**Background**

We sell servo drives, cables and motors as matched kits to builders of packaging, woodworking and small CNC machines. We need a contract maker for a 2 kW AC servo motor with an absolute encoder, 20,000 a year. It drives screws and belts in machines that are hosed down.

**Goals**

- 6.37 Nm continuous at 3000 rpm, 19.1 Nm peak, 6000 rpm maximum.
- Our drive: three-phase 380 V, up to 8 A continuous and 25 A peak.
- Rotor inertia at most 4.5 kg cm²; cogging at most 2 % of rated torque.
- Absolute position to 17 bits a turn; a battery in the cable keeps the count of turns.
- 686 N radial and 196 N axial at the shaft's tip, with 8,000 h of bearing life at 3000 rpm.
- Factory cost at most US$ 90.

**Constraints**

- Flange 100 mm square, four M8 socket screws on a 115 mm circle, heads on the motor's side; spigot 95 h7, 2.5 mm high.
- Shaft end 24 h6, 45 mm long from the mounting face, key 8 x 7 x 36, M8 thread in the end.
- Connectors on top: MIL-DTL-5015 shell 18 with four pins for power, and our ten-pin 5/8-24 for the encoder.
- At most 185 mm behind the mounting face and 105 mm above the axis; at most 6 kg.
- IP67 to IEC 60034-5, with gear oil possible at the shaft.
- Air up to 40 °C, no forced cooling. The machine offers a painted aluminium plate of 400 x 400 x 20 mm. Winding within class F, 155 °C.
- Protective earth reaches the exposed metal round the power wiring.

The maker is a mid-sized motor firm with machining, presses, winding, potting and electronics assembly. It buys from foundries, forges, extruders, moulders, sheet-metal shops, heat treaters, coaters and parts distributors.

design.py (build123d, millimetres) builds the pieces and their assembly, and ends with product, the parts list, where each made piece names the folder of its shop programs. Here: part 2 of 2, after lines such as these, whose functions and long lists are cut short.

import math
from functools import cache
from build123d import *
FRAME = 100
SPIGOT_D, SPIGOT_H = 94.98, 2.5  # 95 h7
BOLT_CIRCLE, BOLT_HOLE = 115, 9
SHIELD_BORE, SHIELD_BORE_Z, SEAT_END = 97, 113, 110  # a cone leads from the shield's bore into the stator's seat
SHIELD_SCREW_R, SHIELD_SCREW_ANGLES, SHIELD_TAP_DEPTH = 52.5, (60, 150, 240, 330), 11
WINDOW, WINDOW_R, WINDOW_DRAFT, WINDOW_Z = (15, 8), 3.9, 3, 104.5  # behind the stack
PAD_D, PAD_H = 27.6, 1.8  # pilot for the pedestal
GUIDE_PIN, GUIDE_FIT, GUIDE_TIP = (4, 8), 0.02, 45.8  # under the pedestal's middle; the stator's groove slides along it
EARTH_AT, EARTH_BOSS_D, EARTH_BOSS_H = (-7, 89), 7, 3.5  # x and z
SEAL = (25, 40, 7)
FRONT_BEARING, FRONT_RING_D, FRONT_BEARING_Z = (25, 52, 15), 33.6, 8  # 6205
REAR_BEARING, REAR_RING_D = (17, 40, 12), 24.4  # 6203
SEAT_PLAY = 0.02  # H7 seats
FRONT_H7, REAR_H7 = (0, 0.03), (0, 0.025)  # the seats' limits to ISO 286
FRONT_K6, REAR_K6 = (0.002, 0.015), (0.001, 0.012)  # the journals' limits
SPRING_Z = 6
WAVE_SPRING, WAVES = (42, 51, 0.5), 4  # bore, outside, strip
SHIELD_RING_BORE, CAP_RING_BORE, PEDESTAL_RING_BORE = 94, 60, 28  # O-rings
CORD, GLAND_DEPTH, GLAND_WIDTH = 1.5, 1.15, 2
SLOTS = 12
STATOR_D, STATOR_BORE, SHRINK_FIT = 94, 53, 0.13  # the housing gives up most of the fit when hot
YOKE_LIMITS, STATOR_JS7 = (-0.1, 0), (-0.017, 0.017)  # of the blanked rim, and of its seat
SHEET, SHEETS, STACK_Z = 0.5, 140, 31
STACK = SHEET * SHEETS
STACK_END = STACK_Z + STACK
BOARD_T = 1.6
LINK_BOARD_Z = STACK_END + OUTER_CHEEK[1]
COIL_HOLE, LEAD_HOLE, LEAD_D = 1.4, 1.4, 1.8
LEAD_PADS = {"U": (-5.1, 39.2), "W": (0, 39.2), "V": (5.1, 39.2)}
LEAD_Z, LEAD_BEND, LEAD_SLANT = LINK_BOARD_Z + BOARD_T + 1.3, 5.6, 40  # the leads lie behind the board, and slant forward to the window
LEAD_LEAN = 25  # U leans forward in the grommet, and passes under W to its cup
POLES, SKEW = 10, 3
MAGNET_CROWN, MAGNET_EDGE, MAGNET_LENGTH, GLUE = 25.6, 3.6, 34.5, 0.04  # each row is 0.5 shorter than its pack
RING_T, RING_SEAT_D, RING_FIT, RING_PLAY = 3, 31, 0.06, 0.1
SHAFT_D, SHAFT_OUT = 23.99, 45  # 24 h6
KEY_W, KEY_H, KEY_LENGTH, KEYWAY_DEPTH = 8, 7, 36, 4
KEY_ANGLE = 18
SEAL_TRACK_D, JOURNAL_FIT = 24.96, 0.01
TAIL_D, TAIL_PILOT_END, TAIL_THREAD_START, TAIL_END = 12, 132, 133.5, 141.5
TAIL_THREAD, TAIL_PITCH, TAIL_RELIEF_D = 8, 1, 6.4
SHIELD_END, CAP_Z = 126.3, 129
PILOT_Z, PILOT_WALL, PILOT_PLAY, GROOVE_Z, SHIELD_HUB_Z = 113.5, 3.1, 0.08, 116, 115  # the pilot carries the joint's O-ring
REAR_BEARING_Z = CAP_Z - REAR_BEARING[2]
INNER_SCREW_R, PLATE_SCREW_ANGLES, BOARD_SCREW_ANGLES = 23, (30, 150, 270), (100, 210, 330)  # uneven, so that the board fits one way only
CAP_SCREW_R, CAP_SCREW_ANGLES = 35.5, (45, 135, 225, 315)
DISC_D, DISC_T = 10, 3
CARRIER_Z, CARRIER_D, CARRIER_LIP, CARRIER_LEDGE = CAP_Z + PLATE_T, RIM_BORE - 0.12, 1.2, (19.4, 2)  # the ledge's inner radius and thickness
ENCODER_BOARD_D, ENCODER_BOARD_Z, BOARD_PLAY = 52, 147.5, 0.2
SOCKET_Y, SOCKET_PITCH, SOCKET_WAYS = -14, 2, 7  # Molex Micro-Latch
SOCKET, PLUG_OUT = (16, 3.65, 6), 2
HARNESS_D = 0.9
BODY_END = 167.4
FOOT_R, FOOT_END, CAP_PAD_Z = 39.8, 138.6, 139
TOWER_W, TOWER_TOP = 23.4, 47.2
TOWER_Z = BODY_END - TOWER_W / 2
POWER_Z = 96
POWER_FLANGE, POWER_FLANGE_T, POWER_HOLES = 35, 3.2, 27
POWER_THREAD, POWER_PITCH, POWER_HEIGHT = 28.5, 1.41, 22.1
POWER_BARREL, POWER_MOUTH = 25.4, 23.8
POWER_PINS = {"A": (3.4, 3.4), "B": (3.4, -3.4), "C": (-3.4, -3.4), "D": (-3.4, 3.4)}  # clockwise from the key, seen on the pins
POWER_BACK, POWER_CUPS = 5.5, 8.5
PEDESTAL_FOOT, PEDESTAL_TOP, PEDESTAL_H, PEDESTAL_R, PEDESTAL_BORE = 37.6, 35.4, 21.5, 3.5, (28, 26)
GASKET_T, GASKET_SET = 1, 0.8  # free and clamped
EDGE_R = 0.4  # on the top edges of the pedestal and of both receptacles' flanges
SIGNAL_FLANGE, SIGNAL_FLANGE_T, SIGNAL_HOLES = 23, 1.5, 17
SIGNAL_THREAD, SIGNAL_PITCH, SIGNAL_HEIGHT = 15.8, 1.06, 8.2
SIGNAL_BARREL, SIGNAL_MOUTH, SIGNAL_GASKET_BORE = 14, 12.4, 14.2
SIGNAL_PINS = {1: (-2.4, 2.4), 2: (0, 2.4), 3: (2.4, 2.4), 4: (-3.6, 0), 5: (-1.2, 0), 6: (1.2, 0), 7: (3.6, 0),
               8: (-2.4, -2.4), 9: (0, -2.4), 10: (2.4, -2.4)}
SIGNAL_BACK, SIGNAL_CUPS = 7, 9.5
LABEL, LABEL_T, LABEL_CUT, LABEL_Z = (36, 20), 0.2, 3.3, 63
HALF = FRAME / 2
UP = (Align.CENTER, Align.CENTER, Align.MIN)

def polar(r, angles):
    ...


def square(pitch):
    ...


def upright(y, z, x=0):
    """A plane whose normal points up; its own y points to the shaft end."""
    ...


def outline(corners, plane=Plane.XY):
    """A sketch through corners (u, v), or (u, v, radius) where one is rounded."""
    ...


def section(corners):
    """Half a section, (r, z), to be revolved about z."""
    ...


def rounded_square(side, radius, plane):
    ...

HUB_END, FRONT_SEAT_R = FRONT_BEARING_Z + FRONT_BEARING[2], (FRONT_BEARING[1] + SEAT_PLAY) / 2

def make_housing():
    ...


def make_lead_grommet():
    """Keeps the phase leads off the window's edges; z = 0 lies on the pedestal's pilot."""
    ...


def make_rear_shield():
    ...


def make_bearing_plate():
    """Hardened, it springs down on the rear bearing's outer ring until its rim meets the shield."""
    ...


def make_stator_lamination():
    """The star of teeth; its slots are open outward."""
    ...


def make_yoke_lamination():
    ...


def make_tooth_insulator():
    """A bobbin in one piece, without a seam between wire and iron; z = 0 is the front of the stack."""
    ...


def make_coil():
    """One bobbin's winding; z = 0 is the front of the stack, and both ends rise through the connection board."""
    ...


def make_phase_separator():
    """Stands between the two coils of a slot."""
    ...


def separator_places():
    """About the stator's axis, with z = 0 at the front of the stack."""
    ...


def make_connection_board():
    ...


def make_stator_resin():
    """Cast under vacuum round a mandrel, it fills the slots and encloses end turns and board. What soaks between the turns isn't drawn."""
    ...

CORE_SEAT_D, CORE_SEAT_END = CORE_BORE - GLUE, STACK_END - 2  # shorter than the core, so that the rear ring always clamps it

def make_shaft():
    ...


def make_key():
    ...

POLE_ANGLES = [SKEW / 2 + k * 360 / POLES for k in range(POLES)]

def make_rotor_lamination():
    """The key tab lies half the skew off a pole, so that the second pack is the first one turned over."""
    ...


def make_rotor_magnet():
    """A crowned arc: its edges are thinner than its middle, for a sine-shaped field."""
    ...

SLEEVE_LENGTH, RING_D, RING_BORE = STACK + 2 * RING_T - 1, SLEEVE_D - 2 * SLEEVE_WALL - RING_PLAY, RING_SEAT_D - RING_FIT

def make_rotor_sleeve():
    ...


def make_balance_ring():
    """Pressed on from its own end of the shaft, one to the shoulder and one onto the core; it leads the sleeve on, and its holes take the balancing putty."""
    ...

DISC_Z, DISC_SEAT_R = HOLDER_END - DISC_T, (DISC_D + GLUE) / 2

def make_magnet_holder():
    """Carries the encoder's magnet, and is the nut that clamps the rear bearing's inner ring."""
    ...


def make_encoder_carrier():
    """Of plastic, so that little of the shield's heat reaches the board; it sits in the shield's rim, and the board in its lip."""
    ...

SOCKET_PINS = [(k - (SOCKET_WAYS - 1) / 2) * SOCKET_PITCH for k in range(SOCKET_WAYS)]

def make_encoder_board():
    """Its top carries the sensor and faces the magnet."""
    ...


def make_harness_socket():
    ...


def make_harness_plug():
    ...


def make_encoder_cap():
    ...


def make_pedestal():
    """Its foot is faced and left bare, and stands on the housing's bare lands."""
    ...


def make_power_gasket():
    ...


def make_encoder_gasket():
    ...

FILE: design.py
def receptacle_shell(flange, thick, holes, thread, pitch, height, barrel, mouth, back, neck, turns):
    """z = 0 is the underside of the flange. The coupling thread is a row of rings."""
    crest, root, start = thread / 2, thread / 2 - 0.55 * pitch, thick + neck
    teeth = [p for k in range(turns) for p in ((root, start + k * pitch), (crest, start + (k + 0.42) * pitch), (crest, start + (k + 0.58) * pitch))]
    lip = root - 0.25
    with BuildPart() as shell:
        extrude(rounded_square(flange, flange / 11, Plane.XY), thick)
        fillet(shell.faces().sort_by(Axis.Z)[-1].edges(), EDGE_R)
        revolve(section([(0, -back), (barrel / 2, -back), (barrel / 2, thick), (lip, thick), (lip, start - 0.3), *teeth, (root, start + turns * pitch),
                         (lip, start + turns * pitch + 0.2), (lip, height - 0.3), (lip - 0.3, height), (0, height)]), Axis.Z)
        Cylinder(mouth / 2, 2 * height, mode=Mode.SUBTRACT)
        with Locations((0, mouth / 2, thick + 1)):
            Box(mouth / 10, mouth / 10, height - thick - 2, align=UP)  # polarising key
        with Locations(*square(holes)):
            Hole(1.6)
    return shell.part


def receptacle_insert(mouth, back, top, pins, pin_d):
    with BuildPart() as insert:
        with BuildSketch(Plane.XY.offset(-back)):
            Circle(mouth / 2)
            with Locations(*pins.values()):
                Circle(pin_d / 2, mode=Mode.SUBTRACT)
        extrude(amount=back + top)
    return insert.part


def receptacle_pin(d, back, cup_end, tip):
    """A round-nosed pin with a solder cup behind the insert."""
    cup = 0.7 * d
    with BuildPart() as pin:
        revolve(section([(0, -back - 0.5), (cup - 0.25, -back - 0.5), (cup - 0.25, -cup_end), (cup, -cup_end), (cup, -back), (d / 2, -back),
                         (d / 2, tip, 0.4 * d), (0, tip)]), Axis.Z)
    return pin.part


def make_power_shell():
    return receptacle_shell(POWER_FLANGE, POWER_FLANGE_T, POWER_HOLES, POWER_THREAD, POWER_PITCH, POWER_HEIGHT, POWER_BARREL, POWER_MOUTH, POWER_BACK, 2.6, 10)


def make_power_insert():
    return receptacle_insert(POWER_MOUTH, POWER_BACK, POWER_FLANGE_T + 1, POWER_PINS, 2.4)


def make_power_pin():
    return receptacle_pin(2.4, POWER_BACK, POWER_CUPS, POWER_HEIGHT - 2.2)


def make_signal_shell():
    return receptacle_shell(SIGNAL_FLANGE, SIGNAL_FLANGE_T, SIGNAL_HOLES, SIGNAL_THREAD, SIGNAL_PITCH, SIGNAL_HEIGHT, SIGNAL_BARREL, SIGNAL_MOUTH, SIGNAL_BACK, 0.5, 5)


def make_signal_insert():
    return receptacle_insert(SIGNAL_MOUTH, SIGNAL_BACK, -1, SIGNAL_PINS, 1)


def make_signal_pin():
    return receptacle_pin(1, SIGNAL_BACK, SIGNAL_CUPS, SIGNAL_HEIGHT - 3.5)


LABEL_CORNERS = [(-LABEL[0] / 2, -LABEL[1] / 2), (LABEL[0] / 2 - LABEL_CUT, -LABEL[1] / 2), (LABEL[0] / 2, LABEL_CUT - LABEL[1] / 2),
                 (LABEL[0] / 2, LABEL[1] / 2), (-LABEL[0] / 2, LABEL[1] / 2)]


def make_rating_label():
    with BuildPart() as label:
        extrude(outline(LABEL_CORNERS), LABEL_T, dir=(0, 0, 1))
    return label.part


# ---------------------------------------------------------------- standard parts

def bearing_ring(bearing, shoulder, inner):
    """The outer ring is drawn in one with its shields and its row of balls, which run in the inner ring's groove."""
    bore, outside, width = bearing
    ball, pitch = 0.29 * (outside - bore), (outside + bore) / 4
    with BuildPart() as ring:
        with BuildSketch():
            Circle((shoulder if inner else outside) / 2)
            Circle((bore if inner else shoulder + 0.5) / 2, mode=Mode.SUBTRACT)
        extrude(amount=width)
        chamfer(ring.edges().filter_by(GeomType.CIRCLE).group_by(SortBy.RADIUS)[0 if inner else -1], 0.5)
        with Locations((0, 0, width / 2)):
            Torus(pitch, ball / 2 + 0.02 * inner, mode=Mode.SUBTRACT if inner else Mode.ADD)
    return ring.part


def make_front_inner_ring():
    return bearing_ring(FRONT_BEARING, FRONT_RING_D, inner=True)


def make_front_outer_ring():
    return bearing_ring(FRONT_BEARING, FRONT_RING_D, inner=False)


def make_rear_inner_ring():
    return bearing_ring(REAR_BEARING, REAR_RING_D, inner=True)


def make_rear_outer_ring():
    return bearing_ring(REAR_BEARING, REAR_RING_D, inner=False)


def make_wave_spring():
    """Free, it stands 3.2 high, and is drawn only 0.2 higher than its gap."""
    bore, outside, strip = WAVE_SPRING
    rise = (FRONT_BEARING_Z - SPRING_Z + 0.2 - strip) / 2
    with BuildPart() as spring:
        edges = [Edge.make_spline([(*polar(d / 2, [a])[0], rise * (1 - math.cos(math.radians(WAVES * a)))) for a in range(0, 360, 10)], periodic=True)
                 for d in (bore, outside)]
        extrude(Face.make_surface_from_curves(*edges), strip, dir=(0, 0, 1))
    return spring.part


def make_shaft_seal():
    """DIN 3760 radial lip seal; its open side faces out, to the oil."""
    bore, outside, width = SEAL[0] / 2, SEAL[1] / 2, SEAL[2]
    with BuildPart() as seal:
        revolve(section([(outside - 0.4, width), (outside + 0.05, width - 0.8), (outside + 0.05, 0), (outside - 1.8, 0), (outside - 1.8, width - 1.6),
                         (bore + 2.4, width - 1.6), (bore + 2.4, 1), (bore + 0.9, 1), (bore - 0.2, 2), (bore + 0.9, 4), (bore + 0.9, width)]), Axis.Z)
    return seal.part


def o_ring(bore):
    with BuildPart() as ring:
        Torus((bore + CORD) / 2, CORD / 2)
    return ring.part


def make_shield_o_ring():
    """Stretched a little, into the pilot's groove."""
    return o_ring(SHIELD_BORE - GLAND_DEPTH - CORD)


def make_cap_o_ring():
    return o_ring(CAP_RING_BORE)


def make_pedestal_o_ring():
    return o_ring(PEDESTAL_RING_BORE)


def make_encoder_magnet():
    with BuildPart() as magnet:
        Cylinder(DISC_D / 2, DISC_T, align=UP)
        chamfer(magnet.edges().filter_by(GeomType.CIRCLE), 0.2)
    return magnet.part


def socket_screw(d, length, head, key):
    with BuildPart() as screw:
        revolve(section([(0, -length), (0.38 * d, -length), (d / 2, 0.12 * d - length), (d / 2, 0), (head / 2, 0), (head / 2, 0.9 * d),
                         (0.45 * head, d), (0, d)]), Axis.Z)
        with BuildSketch(Plane.XY.offset(d)):
            RegularPolygon(key / 2, 6, major_radius=False)
        extrude(amount=-0.55 * d, mode=Mode.SUBTRACT)
    return screw.part


def pan_screw(d, length, head, height, point=None):
    tip = [(0.1 * d, -length), (d / 2, point - length)] if point else [(0.38 * d, -length), (d / 2, 0.12 * d - length)]
    with BuildPart() as screw:
        revolve(section([(0, -length), *tip, (d / 2, 0), (head / 2, 0), (head / 2, height, 0.55 * height), (0, height)]), Axis.Z)
        recess = outline([(-0.27 * head, height), (0.27 * head, height), (0.07 * head, 0.35 * height), (-0.07 * head, 0.35 * height)], Plane.XZ)
        for angle in (0, 90):
            extrude(Rot(0, 0, angle) * recess, 0.06 * head, both=True, mode=Mode.SUBTRACT)
    return screw.part


def make_shield_screw():
    return socket_screw(4, 16, 7, 3)


def make_cap_screw():
    return socket_screw(3, 16, 5.5, 2.5)


def make_plate_screw():
    return pan_screw(3, 8, 5.6, 2.4)


def make_board_screw():
    return pan_screw(2.5, 25, 5, 2.1)


def make_power_screw():
    return pan_screw(3, 25, 5.6, 2.4)


def make_signal_screw():
    return pan_screw(2.9, 9.5, 5.5, 2.4, point=2.3)


def make_earth_screw():
    return pan_screw(3, 6, 5.6, 2.4)


def make_stator_pin():
    with BuildPart() as pin:
        Cylinder(GUIDE_PIN[0] / 2, GUIDE_PIN[1], align=UP)
        chamfer(pin.edges().filter_by(GeomType.CIRCLE), 0.4)
    return pin.part


LOCK_WASHER_T = 0.4
WASHER_T, LUG_T, LUG_BARREL_AT, LUG_BARREL = 0.5, 0.8, (4.6, 0, 1.3), 3.5


def make_cap_washer():
    with BuildPart() as washer:
        Cylinder(3.5, WASHER_T, align=UP)
        Hole(1.6)
    return washer.part


def make_earth_washer():
    """DIN 6797 A, pressed flat and captive on its screw; its teeth bite through paint."""
    with BuildPart() as washer:
        with BuildSketch():
            Circle(3)
            Circle(1.6, mode=Mode.SUBTRACT)
            with PolarLocations(3, 8):
                Rectangle(1.4, 0.8, mode=Mode.SUBTRACT)
        extrude(amount=LOCK_WASHER_T)
    return washer.part


def make_earth_lug():
    """Ring terminal to DIN 46234, its barrel bent up 45 degrees."""
    with BuildPart() as lug:
        with BuildSketch():
            Circle(3)
            Rectangle(LUG_BARREL_AT[0] + 1, 3, align=(Align.MIN, Align.CENTER))
            Circle(1.6, mode=Mode.SUBTRACT)
        extrude(amount=LUG_T)
        with BuildSketch(Plane(LUG_BARREL_AT, z_dir=(1, 0, 1))):
            Circle(LEAD_D / 2 + 0.6)
            Circle(LEAD_D / 2, mode=Mode.SUBTRACT)
        extrude(amount=LUG_BARREL)
    return lug.part


if __name__ == "__main__":
    motor = Plane((0, 0, HALF), x_dir=(0, 1, 0), z_dir=(1, 0, 0)).location
    rotor = motor * Rot(0, 0, KEY_ANGLE)
    turned_over = Rot(180, 0, 0)
    pedestal = motor * upright(HALF, POWER_Z).location
    power = pedestal * Pos(0, 0, PEDESTAL_H + GASKET_SET)
    tower = motor * upright(TOWER_TOP, TOWER_Z).location
    signal = tower * Pos(0, 0, GASKET_SET)
    squeeze = Pos(0, 0, (GASKET_SET - GASKET_T) / 2)
    to_earth_pin = math.atan2(POWER_PINS["D"][1] + EARTH_AT[1] - POWER_Z, POWER_PINS["D"][0] - EARTH_AT[0])
    earth = motor * upright(HALF + EARTH_BOSS_H, EARTH_AT[1], EARTH_AT[0]).location * Rot(0, 0, math.degrees(to_earth_pin))
    board_back = ENCODER_BOARD_Z + BOARD_T
    socket = motor * Pos(0, SOCKET_Y, board_back)

    def around(r, angles, z):
        return [motor * Pos(x, y, z) for x, y in polar(r, angles)]

    def copies(piece, places):
        return [place * piece for place in places]

    stack = motor * Pos(0, 0, STACK_Z)
    teeth = [stack * Rot(0, 0, k * 360 / SLOTS) for k in range(SLOTS)]
    separators = [stack * place for place in separator_places()]
    stator_sheets = [stack * Pos(0, 0, k * SHEET) for k in range(SHEETS)]
    rotor_sheets = [rotor * (Pos(0, 0, STACK_Z + k * SHEET) if k < SHEETS / 2 else Pos(0, 0, STACK_Z + (k + 1) * SHEET) * turned_over) for k in range(SHEETS)]
    magnets = [rotor * Pos(0, 0, STACK_Z + middle * STACK - MAGNET_LENGTH / 2) * Rot(0, 0, a - skew) for middle, skew in ((1 / 4, 0), (3 / 4, SKEW)) for a in POLE_ANGLES]
    power_screws = [power * Pos(*p, POWER_FLANGE_T) for p in square(POWER_HOLES)]

    assembly = Compound(children=[
        motor * make_housing(),  # Housing-1
        *copies(make_stator_lamination(), stator_sheets),  # Stator lamination
        *copies(make_yoke_lamination(), stator_sheets),  # Yoke lamination
        motor * upright(GUIDE_TIP, POWER_Z).location * make_stator_pin(),  # Stator pin-1
        *copies(make_tooth_insulator(), teeth),  # Tooth insulator
        *copies(make_coil(), teeth),  # Coil
        *copies(make_phase_separator(), separators),  # Phase separator
        motor * Pos(0, 0, LINK_BOARD_Z) * make_connection_board(),  # Connection board-1
        motor * make_stator_resin(),  # Stator resin-1
        rotor * make_shaft(),  # Shaft-1
        rotor * Plane((SHAFT_D / 2 - KEYWAY_DEPTH, 0, -SHAFT_OUT), x_dir=(0, 0, 1), z_dir=(1, 0, 0)).location * make_key(),  # Key-1
        *copies(make_rotor_lamination(), rotor_sheets),  # Rotor lamination
        *copies(make_rotor_magnet(), magnets),  # Rotor magnet
        *copies(make_balance_ring(), [rotor * Pos(0, 0, z) for z in (STACK_Z - RING_T, STACK_END)]),  # Balance ring
        rotor * Pos(0, 0, STACK_Z + (STACK - SLEEVE_LENGTH) / 2) * make_rotor_sleeve(),  # Rotor sleeve-1
        rotor * Pos(0, 0, FRONT_BEARING_Z) * make_front_inner_ring(),  # Front bearing inner ring-1
        motor * Pos(0, 0, FRONT_BEARING_Z) * make_front_outer_ring(),  # Front bearing outer ring-1
        rotor * Pos(0, 0, REAR_BEARING_Z) * make_rear_inner_ring(),  # Rear bearing inner ring-1
        motor * Pos(0, 0, REAR_BEARING_Z) * make_rear_outer_ring(),  # Rear bearing outer ring-1
        motor * Pos(0, 0, SPRING_Z - 0.1) * make_wave_spring(),  # Wave spring-1
        motor * Pos(0, 0, -SPIGOT_H) * make_shaft_seal(),  # Shaft seal-1
        motor * make_rear_shield(),  # Rear shield-1
        motor * Pos(0, 0, GROOVE_Z + GLAND_WIDTH / 2) * make_shield_o_ring(),  # Shield O-ring-1
        *copies(make_shield_screw(), around(SHIELD_SCREW_R, SHIELD_SCREW_ANGLES, SHIELD_END)),  # Shield screw
        motor * Pos(0, 0, CAP_Z) * make_bearing_plate(),  # Bearing plate-1
        *copies(make_plate_screw(), around(INNER_SCREW_R, PLATE_SCREW_ANGLES, CARRIER_Z)),  # Plate screw
        rotor * make_magnet_holder(),  # Magnet holder-1
        rotor * Pos(0, 0, DISC_Z) * make_encoder_magnet(),  # Encoder magnet-1
        motor * make_encoder_carrier(),  # Encoder carrier-1
        motor * Pos(0, 0, board_back) * Rot(0, 180, 0) * make_encoder_board(),  # Encoder board-1
        *copies(make_board_screw(), around(INNER_SCREW_R, BOARD_SCREW_ANGLES, board_back)),  # Board screw
        socket * make_harness_socket(),  # Harness socket-1
        socket * Pos(0, 0, 1.5) * make_harness_plug(),  # Harness plug-1
        motor * Pos(0, 0, CAP_Z + GLAND_DEPTH / 2) * make_cap_o_ring(),  # Cap O-ring-1
        motor * make_encoder_cap(),  # Encoder cap-1
        *copies(make_cap_washer(), around(CAP_SCREW_R, CAP_SCREW_ANGLES, CAP_PAD_Z)),  # Cap washer
        *copies(make_cap_screw(), around(CAP_SCREW_R, CAP_SCREW_ANGLES, CAP_PAD_Z + WASHER_T)),  # Cap screw
        tower * squeeze * make_encoder_gasket(),  # Encoder gasket-1
        signal * make_signal_shell(),  # Encoder receptacle shell-1
        signal * make_signal_insert(),  # Encoder receptacle insert-1
        *copies(make_signal_pin(), [signal * Pos(*p) for p in SIGNAL_PINS.values()]),  # Encoder receptacle pin
        *copies(make_signal_screw(), [signal * Pos(*p, SIGNAL_FLANGE_T) for p in square(SIGNAL_HOLES)]),  # Encoder receptacle screw
        earth * make_earth_lug(),  # Earth lug-1
        *copies(make_earth_washer(), [earth * Pos(0, 0, LUG_T), *power_screws]),  # Earth washer
        earth * Pos(0, 0, LUG_T + LOCK_WASHER_T) * make_earth_screw(),  # Earth screw-1
        motor * upright(HALF + PAD_H, WINDOW_Z).location * make_lead_grommet(),  # Lead grommet-1
        pedestal * Pos(0, 0, GLAND_DEPTH / 2) * make_pedestal_o_ring(),  # Pedestal O-ring-1
        pedestal * make_pedestal(),  # Pedestal-1
        pedestal * Pos(0, 0, PEDESTAL_H) * squeeze * make_power_gasket(),  # Power gasket-1
        power * make_power_shell(),  # Power receptacle shell-1
        power * make_power_insert(),  # Power receptacle insert-1
        *copies(make_power_pin(), [power * Pos(*p) for p in POWER_PINS.values()]),  # Power receptacle pin
        *copies(make_power_screw(), [place * Pos(0, 0, LOCK_WASHER_T) for place in power_screws]),  # Power receptacle screw
        Plane.XZ.location * Pos(LABEL_Z, HALF, HALF) * make_rating_label(),  # Rating label-1
    ])

    def named(piece, count, first=1):
        return [f"{piece}-{k}" for k in range(first, first + count)]

    def point(place, at, heading):
        """A point of a cable and its heading, both given in the frame of place."""
        start = (place * Pos(*at)).position
        return ["frame", list(start), list(((place * Pos(*at) * Pos(*heading)).position - start).normalized())]

    def phase_lead(pad, pin, colour, lean):
        """From the board's back, down the stator's open groove, through the grommet and up to its solder cup."""
        (x, y), slant, lean = pad, math.radians(LEAD_SLANT), math.radians(lean)
        rise, shift = LEAD_BEND * math.sin(slant), LEAD_BEND * (1 - math.cos(slant))
        return {"d": LEAD_D, "finish": f"{colour} plastic", "through": [
            point(motor, (x, y, LEAD_Z), (0, 1, 0)),
            point(motor, (x, y + 1 + rise, LEAD_Z - shift), (0, math.cos(slant), -math.sin(slant))),
            point(motor, (0.8 * x, HALF + 1, WINDOW_Z - math.sin(lean)), (0, math.cos(lean), -math.sin(lean))),
            point(power, (*POWER_PINS[pin], -POWER_CUPS), (0, 0, 1))]}

    def harness_wire(x, pin, colour):
        top, reach = SOCKET[2] + PLUG_OUT, 4 + SIGNAL_PINS[pin][1] / -2.4
        return {"d": HARNESS_D, "finish": f"{colour} plastic", "through": [
            point(socket, (x, 0, top), (0, 0, 1)),
            point(socket, (x, 5, top + reach + 1), (0, 1, 0)),
            point(socket, (0.7 * x, 26, top + reach + 1), (0, 1, 0)),
            point(signal, (*SIGNAL_PINS[pin], -SIGNAL_CUPS), (0, 0, 1))]}

    def one_by_one(names, way, travel):
        return [{"put": [name], "from": way, "travel": travel} for name in names]

    def outward(place):
        return point(place, (0, 0, 0), (1, 0, 0))[2]

    def fit(size, limits, z, drawn_over=0):
        """The band of a round face on the motor's axis, from its limits about the nominal size."""
        return {"at": [(size + drawn_over) / 2, 0, z], "size": [round(limit - drawn_over, 3) for limit in limits]}

    front_z, rear_z = (FRONT_BEARING_Z + HUB_END) / 2, (REAR_BEARING_Z + CAP_Z) / 2
    REAR, FRONT, ABOVE = [1, 0, 0], [-1, 0, 0], [0, 0, 1]
    star, yoke, rotor_stack = (named(piece, SHEETS) for piece in ("Stator lamination", "Yoke lamination", "Rotor lamination"))
    packs = {"star": star, "yoke": yoke, "front pack": rotor_stack[:SHEETS // 2], "rear pack": rotor_stack[SHEETS // 2:]}
    bobbins, coils, papers = (named(piece, SLOTS) for piece in ("Tooth insulator", "Coil", "Phase separator"))
    rotor_magnets = named("Rotor magnet", 2 * POLES)
    power_receptacle = ["Power receptacle shell-1", "Power receptacle insert-1", *named("Power receptacle pin", len(POWER_PINS))]
    signal_receptacle = ["Encoder receptacle shell-1", "Encoder receptacle insert-1", *named("Encoder receptacle pin", len(SIGNAL_PINS))]
    FRONT_UNIT, REAR_UNIT = (f"ball bearing {size} 2Z C3, polyurea grease for 150 C" for size in (6205, 6203))
    POWER_UNIT = "MS3102R18-10P sealed box receptacle, 4 pins, 500 V 23 A"
    SIGNAL_UNIT = "sealed 10-pin box receptacle, 5/8-24 UNEF, 125 V 3 A"

    product = {
        "name": "2 kW AC servo motor with absolute encoder, 100 mm flange",
        "yearly": 20000,
        "pieces": {
            "Housing": {"folder": "housing", "material": "aluminium A380", "finish": "#1e1e22 paint"},
            "Rear shield": {"folder": "rear_shield", "material": "aluminium A380", "finish": "#1e1e22 paint"},
            "Pedestal": {"folder": "pedestal", "material": "aluminium A380", "finish": "#222227 paint"},
            "Encoder cap": {"folder": "encoder_cap", "material": "PA6-GF30 V0", "finish": "#2e2f3a plastic"},
            "Stator lamination": {"folder": "stator_lamination", "material": "electrical steel M400-50A", "finish": "steel"},
            "Yoke lamination": {"folder": "yoke_lamination", "material": "electrical steel M400-50A", "finish": "steel"},
            "Tooth insulator": {"folder": "tooth_insulator", "material": "PPS-GF40", "finish": "#c8b48a plastic"},
            "Phase separator": {"folder": "phase_separator", "material": "aramid paper", "finish": "#f0ead6 plastic"},
            "Coil": {"folder": "coil", "material": "copper", "finish": "copper", "flexible": True},
            "Lead grommet": {"folder": "lead_grommet", "material": "silicone", "finish": "#b5432e plastic"},
            "Connection board": {"folder": "connection_board", "material": "FR4", "finish": "green plastic"},
            "Shaft": {"folder": "shaft", "material": "steel C45", "finish": "steel",
                      "threads": [{"male": True, "d": TAIL_THREAD, "pitch": TAIL_PITCH, "from": [0, 0, TAIL_END], "to": [0, 0, TAIL_THREAD_START]}]},
            "Rotor lamination": {"folder": "rotor_lamination", "material": "electrical steel M400-50A", "finish": "steel"},
            "Rotor sleeve": {"folder": "rotor_sleeve", "material": "stainless steel 304", "finish": "stainless steel"},
            "Balance ring": {"folder": "balance_ring", "material": "aluminium 6061-T6", "finish": "aluminium"},
            "Bearing plate": {"folder": "bearing_plate", "material": "steel C45", "finish": "blackened steel"},
            "Magnet holder": {"folder": "magnet_holder", "material": "brass C360", "finish": "brass",
                              "threads": [{"male": False, "d": TAIL_THREAD, "pitch": TAIL_PITCH, "from": [0, 0, TAIL_PILOT_END + 0.5], "to": [0, 0, DISC_Z]}]},
            "Encoder carrier": {"folder": "encoder_carrier", "material": "PPS-GF40", "finish": "black plastic"},
            "Encoder board": {"folder": "encoder_board", "material": "FR4", "finish": "green plastic"},
            "Power gasket": {"folder": "power_gasket", "material": "rubber FKM", "finish": "black rubber"},
            "Encoder gasket": {"folder": "encoder_gasket", "material": "rubber NBR", "finish": "black rubber"},
            "Rating label": {"folder": "rating_label", "material": "PET", "finish": "#5a616e plastic"},
            "Key": {"bought": "parallel key DIN 6885 C 8 x 7 x 36", "material": "steel C45", "finish": "steel", "grams": 15},
            "Stator resin": {"bought": "class F epoxy potting resin, mineral filled, 1 W/mK", "material": "resin", "finish": "#3a2a1c plastic", "grams": 120},
            "Rotor magnet": {"bought": "sintered NdFeB N45SH arc magnet 13 x 4 x 34.5, nickel plated, 150 C", "material": "steel", "finish": "nickel", "grams": 13.3},
            "Encoder magnet": {"bought": "sintered NdFeB N35SH sensor magnet 10 x 3, magnetised across its diameter, 150 C", "material": "steel", "finish": "nickel", "grams": 1.8},
            "Front bearing inner ring": {"bought": FRONT_UNIT, "material": "steel", "finish": "steel"},
            "Front bearing outer ring": {"bought": FRONT_UNIT, "material": "steel", "finish": "steel"},
            "Rear bearing inner ring": {"bought": REAR_UNIT, "material": "steel", "finish": "steel"},
            "Rear bearing outer ring": {"bought": REAR_UNIT, "material": "steel", "finish": "steel"},
            "Wave spring": {"bought": "wave spring washer 42 x 51 x 0.5 for a 52 mm bearing, four waves, free height 3.2, 150 N at 2", "material": "spring steel", "finish": "blackened steel", "grams": 2.6, "flexible": True},
            "Shaft seal": {"bought": "radial lip seal DIN 3760 A 25 x 40 x 7 FKM", "material": "rubber FKM", "finish": "black rubber", "grams": 7},
            "Shield O-ring": {"bought": f"ORING {SHIELD_RING_BORE}x{CORD}", "material": "rubber FKM"},
            "Cap O-ring": {"bought": f"ORING {CAP_RING_BORE}x{CORD}", "material": "rubber FKM"},
            "Pedestal O-ring": {"bought": f"ORING {PEDESTAL_RING_BORE}x{CORD}", "material": "rubber FKM"},
            "Stator pin": {"bought": "ISO2338 4x8"},
            "Shield screw": {"bought": "ISO4762 M4x16", "finish": "blackened steel"},
            "Cap screw": {"bought": "ISO4762 M3x16", "finish": "blackened steel"},
            "Cap washer": {"bought": "ISO7089 M3", "finish": "blackened steel"},
            "Plate screw": {"bought": "ISO7045 M3x8"},
            "Board screw": {"bought": "ISO7045 M2.5x25"},
            "Earth screw": {"bought": "ISO7045 M3x6"},
            "Earth washer": {"bought": "toothed lock washer DIN 6797 A 3.2", "material": "spring steel", "finish": "blackened steel", "grams": 0.05},
            "Power receptacle screw": {"bought": "ISO7045 M3x25", "finish": "blackened steel"},
            "Encoder receptacle screw": {"bought": "TAPPING 2.9x9.5", "finish": "blackened steel"},
            "Earth lug": {"bought": "ring terminal DIN 46234 3-1", "material": "copper", "finish": "tin", "grams": 0.35},
            "Harness socket": {"bought": "Molex Micro-Latch 53253-0770 header, 7 ways, 2 A, 105 C", "material": "PA6", "finish": "white plastic", "grams": 0.4},
            "Harness plug": {"bought": "Molex Micro-Latch 51065-0700 plug with crimp contacts, 2 A, 105 C", "material": "PA6", "finish": "white plastic", "grams": 0.4},
            "Power receptacle shell": {"bought": POWER_UNIT, "material": "aluminium", "finish": "#18181b paint", "grams": 16},
            "Power receptacle insert": {"bought": POWER_UNIT, "material": "bakelite", "finish": "black plastic", "grams": 6},
            "Power receptacle pin": {"bought": POWER_UNIT, "material": "brass", "finish": "silver", "grams": 1.1},
            "Encoder receptacle shell": {"bought": SIGNAL_UNIT, "material": "zinc", "finish": "#18181b paint", "grams": 8},
            "Encoder receptacle insert": {"bought": SIGNAL_UNIT, "material": "PBT-GF30", "finish": "black plastic", "grams": 1},
            "Encoder receptacle pin": {"bought": SIGNAL_UNIT, "material": "brass", "finish": "gold", "grams": 0.1},
        },
        "bodies": {
            "frame": ["Housing-1"],
            "rotor": ["Shaft-1", "Key-1", *rotor_stack, *rotor_magnets, *named("Balance ring", 2), "Rotor sleeve-1",
                      "Front bearing inner ring-1", "Rear bearing inner ring-1", "Magnet holder-1", "Encoder magnet-1"],
        },
        "joins": [
            *[[a, b, "glue"] for pack in packs.values() for a, b in zip(pack, pack[1:])],  # self-bonding varnish
            *[[a, b, "press"] for a, b in zip(star, yoke)],
            *[[sheet, "Housing-1", "press"] for sheet in yoke],  # shrunk in wet with class F epoxy, which is cured hot
            *[[sheet, "Shaft-1", "glue"] for sheet in rotor_stack[:round((CORE_SEAT_END - STACK_Z) / SHEET)]],
            *[[name, "Stator resin-1", "glue"] for name in (star[0], star[-1], yoke[0], yoke[-1], *bobbins, *papers, "Connection board-1")],
            *[[coil, bobbin, "glue"] for coil, bobbin in zip(coils, bobbins)],  # by the resin
            *[[coil, "Connection board-1", "solder"] for coil in coils],
            *[[name, "Rotor sleeve-1", "glue"] for name in rotor_magnets],  # each is bonded to all the sheets under it as well
            *[[ring, "Shaft-1", "press"] for ring in named("Balance ring", 2)],
            *[["Rotor sleeve-1", ring, "glue"] for ring in named("Balance ring", 2)],
            ["Key-1", "Shaft-1", "press"],
            ["Stator pin-1", "Housing-1", "press"],
            ["Front bearing inner ring-1", "Shaft-1", "press"],
            ["Rear bearing inner ring-1", "Shaft-1", "press"],
            ["Encoder magnet-1", "Magnet holder-1", "glue"],
            ["Shaft seal-1", "Housing-1", "press"],
            ["Harness socket-1", "Encoder board-1", "solder"],
            ["Harness plug-1", "Harness socket-1", "press"],  # the contacts and two detents grip it, and it pulls off by hand
            ["Lead grommet-1", "Housing-1", "glue"],
            ["Rating label-1", "Housing-1", "glue"],
        ],
        "joints": [{"name": "shaft", "type": "hinge", "on": "frame", "moves": "rotor", "at": [0, 0, HALF], "axis": [1, 0, 0]}],
        "drives": [{"joint": "shaft", "by": ["Coil-1", "Rotor magnet-1"], "rated": 6.37, "peak": 19.1, "speed": 36000, "brake": False}],  # 6000 rpm at most, rated torque up to 3000
        # Rails, all from the drive in its cabinet:
        #   motor: three-phase 380 V, 6.95 A rated, 22.2 A peak; power pins A, B, C, three 1 mm2 PTFE leads, connection board, twelve coils in star
        #   protective earth: power pin D, one 1 mm2 lead, ring lug, toothed washer and screw on a bare boss of the housing; from there
        #     through its bare lands to the pedestal's foot, and through four screws and toothed washers to the receptacle's shell
        #   encoder: 5 V, 60 mA on pins 4 and 9; 3.6 V battery on pins 6 and 5; RS-485 on pins 1 and 2; screen on pin 10; seven wires to the board's plug
        # There is no brake, fan, fuse or stop button: the drive trips on overcurrent, and a breaker and contactor ahead of it cut the supply.
        # Leads and harness are cut 40 mm longer and lie in a loop, so that receptacle and cap lift off
        "cables": [
            *[phase_lead(*lead) for lead in zip(map(LEAD_PADS.get, "UVW"), "ABC", ("red", "white", "black"), (LEAD_LEAN, 0, 0))],
            {"d": LEAD_D, "finish": "green plastic", "through": [
                point(earth * Pos(*LUG_BARREL_AT) * Rot(0, 45, 0), (0, 0, LUG_BARREL), (0, 0, 1)),
                point(power, (*POWER_PINS["D"], -POWER_CUPS), (0, 0, 1))]},
            *[harness_wire(x, pin, colour) for x, pin, colour in
              zip(SOCKET_PINS, (4, 1, 5, 2, 9, 6, 10), ("red", "blue", "brown", "white", "black", "orange", "grey"))],
        ],

        # Each pack of sheets leaves the die bonded, as one part. The yoke is heated to 150 C for the star, and the housing to 180 C for the stator.
        # The epoxy on the yoke's rim cures at 150 C, flange down, with a stepped plug in bearing seat and stator bore: it fills what heat opens, so the fit stays tight in service.
        # The phase leads are soldered on before potting; they lie in the resin's groove while the stator goes in, and are fed out from the open rear end.
        # The rear bearing is clamped in its shield, then pressed on by its inner ring, through the plate's bore, with the shaft's end on the anvil.
        # Threadlocker holds the magnet holder and the screws in metal that have no toothed washer.
        "order": [
            *[{"group": name, "steps": [{"put": pack[:1]}, *one_by_one(pack[1:], REAR, 5)]} for name, pack in packs.items()],
            *[{"group": f"wound {bobbin}", "steps": [{"put": [bobbin]}, {"put": [coil], "in_place": "wound"}]} for bobbin, coil in zip(bobbins, coils)],
            {"group": "stator", "steps": [
                {"put": ["@star"]},
                *[{"put": [f"@wound {bobbin}"], "from": outward(place), "travel": 20} for bobbin, place in zip(bobbins, teeth)],
                *[{"put": [paper], "from": outward(place), "travel": 20} for paper, place in zip(papers, separators)],
                {"put": ["@yoke"], "from": FRONT, "travel": 85},
                {"put": ["Connection board-1"], "from": REAR, "travel": 10},
                {"put": ["Stator resin-1"], "in_place": "poured"}]},
            {"group": "shield", "steps": [
                {"put": ["Rear shield-1"]}, {"put": ["Shield O-ring-1"], "from": FRONT, "travel": 10},
                {"put": ["Rear bearing inner ring-1", "Rear bearing outer ring-1"], "from": REAR, "travel": 30},
                {"put": ["Bearing plate-1"], "from": REAR, "travel": 20},
                {"put": named("Plate screw", 3), "from": REAR, "travel": 20}]},
            {"group": "rotor", "steps": [
                {"put": ["Shaft-1"]}, {"put": ["Balance ring-1"], "from": FRONT, "travel": 80},
                *one_by_one(["@front pack", "@rear pack"], REAR, 115),
                *[{"put": [name], "from": outward(place), "travel": 10} for name, place in zip(rotor_magnets, magnets)],
                *one_by_one(["Balance ring-2", "Rotor sleeve-1"], REAR, 115),
                {"put": ["Front bearing inner ring-1", "Front bearing outer ring-1"], "from": FRONT, "travel": 75},
                {"put": ["@shield"], "from": REAR, "travel": 30}]},
            {"group": "board", "steps": [{"put": ["Encoder board-1"]}, {"put": ["Harness socket-1"], "from": REAR, "travel": 10}]},
            {"group": "cap", "steps": [
                {"put": ["Encoder cap-1"]}, {"put": ["Encoder gasket-1"], "from": ABOVE, "travel": 10},
                {"put": signal_receptacle, "from": ABOVE, "travel": 20},
                {"put": named("Encoder receptacle screw", 4), "from": ABOVE, "travel": 20}]},
            {"put": ["Housing-1"]},
            {"put": ["Stator pin-1"], "from": ABOVE, "travel": 15},
            *one_by_one(["@stator", "Wave spring-1"], REAR, 120),
            {"put": ["Lead grommet-1"], "from": ABOVE, "travel": 15},
            {"put": ["@rotor"], "from": REAR, "travel": 170},
            {"put": named("Shield screw", 4), "from": REAR, "travel": 25},
            *one_by_one(["Magnet holder-1", "Encoder magnet-1", "Encoder carrier-1", "@board"], REAR, 20),
            {"put": named("Board screw", 3), "from": REAR, "travel": 35},
            *one_by_one(["Harness plug-1", "Cap O-ring-1", "@cap"], REAR, 40),
            {"put": named("Cap washer", 4), "from": REAR, "travel": 35},
            {"put": named("Cap screw", 4), "from": REAR, "travel": 45},
            *one_by_one(["Earth lug-1", "Earth washer-1", "Earth screw-1", "Pedestal O-ring-1", "Pedestal-1", "Power gasket-1"], ABOVE, 25),
            {"put": power_receptacle, "from": ABOVE, "travel": 25},
            {"put": named("Earth washer", 4, 2), "from": ABOVE, "travel": 25},
            {"put": named("Power receptacle screw", 4), "from": ABOVE, "travel": 50},
            {"put": ["Shaft seal-1"], "from": FRONT, "travel": 55},
            {"put": ["Key-1"], "from": outward(rotor), "travel": 10},
            {"put": ["Rating label-1"], "from": [0, -1, 0], "travel": 10},
        ],
        "show": [{"move": {"shaft": 90}, "seconds": 0.8}, {"move": {"shaft": 180}, "seconds": 0.8}, {"move": {"shaft": -180}, "seconds": 1.4},
                 {"move": {"shaft": 1080}, "seconds": 3, "steady": True}],
        "tolerances": {
            "Housing": {"features": [fit(STATOR_D, STATOR_JS7, STACK_Z + STACK / 2), fit(FRONT_BEARING[1], FRONT_H7, front_z, SEAT_PLAY)]},
            "Yoke lamination": {"features": [fit(STATOR_D + SHRINK_FIT, YOKE_LIMITS, SHEET / 2)]},
            "Rear shield": {"features": [fit(REAR_BEARING[1], REAR_H7, rear_z, SEAT_PLAY)]},
            "Shaft": {"features": [fit(FRONT_BEARING[0], FRONT_K6, front_z, JOURNAL_FIT), fit(REAR_BEARING[0], REAR_K6, rear_z, JOURNAL_FIT)]},
        },
        "stands": False,
        "mounted": ["Housing-1"],
        "spec": {
            "size": [BODY_END + SHAFT_OUT, FRAME, None], "grams": 5300, "volts": 380, "watts": 2000, "ip": 67,
            "mates": [["Housing-1", f"PCD {BOLT_CIRCLE}"], ["Shaft-1", "M8"]],
            "loads": [{"on": "Shaft-1", "newtons": 686, "way": [0, 0, -1], "at": [-SHAFT_OUT, 0, HALF]},
                      {"on": "Shaft-1", "newtons": 196, "way": [1, 0, 0], "at": [-SHAFT_OUT, 0, HALF]},
                      {"joint": "shaft", "newton_metres": 19.1}],
        },
    }
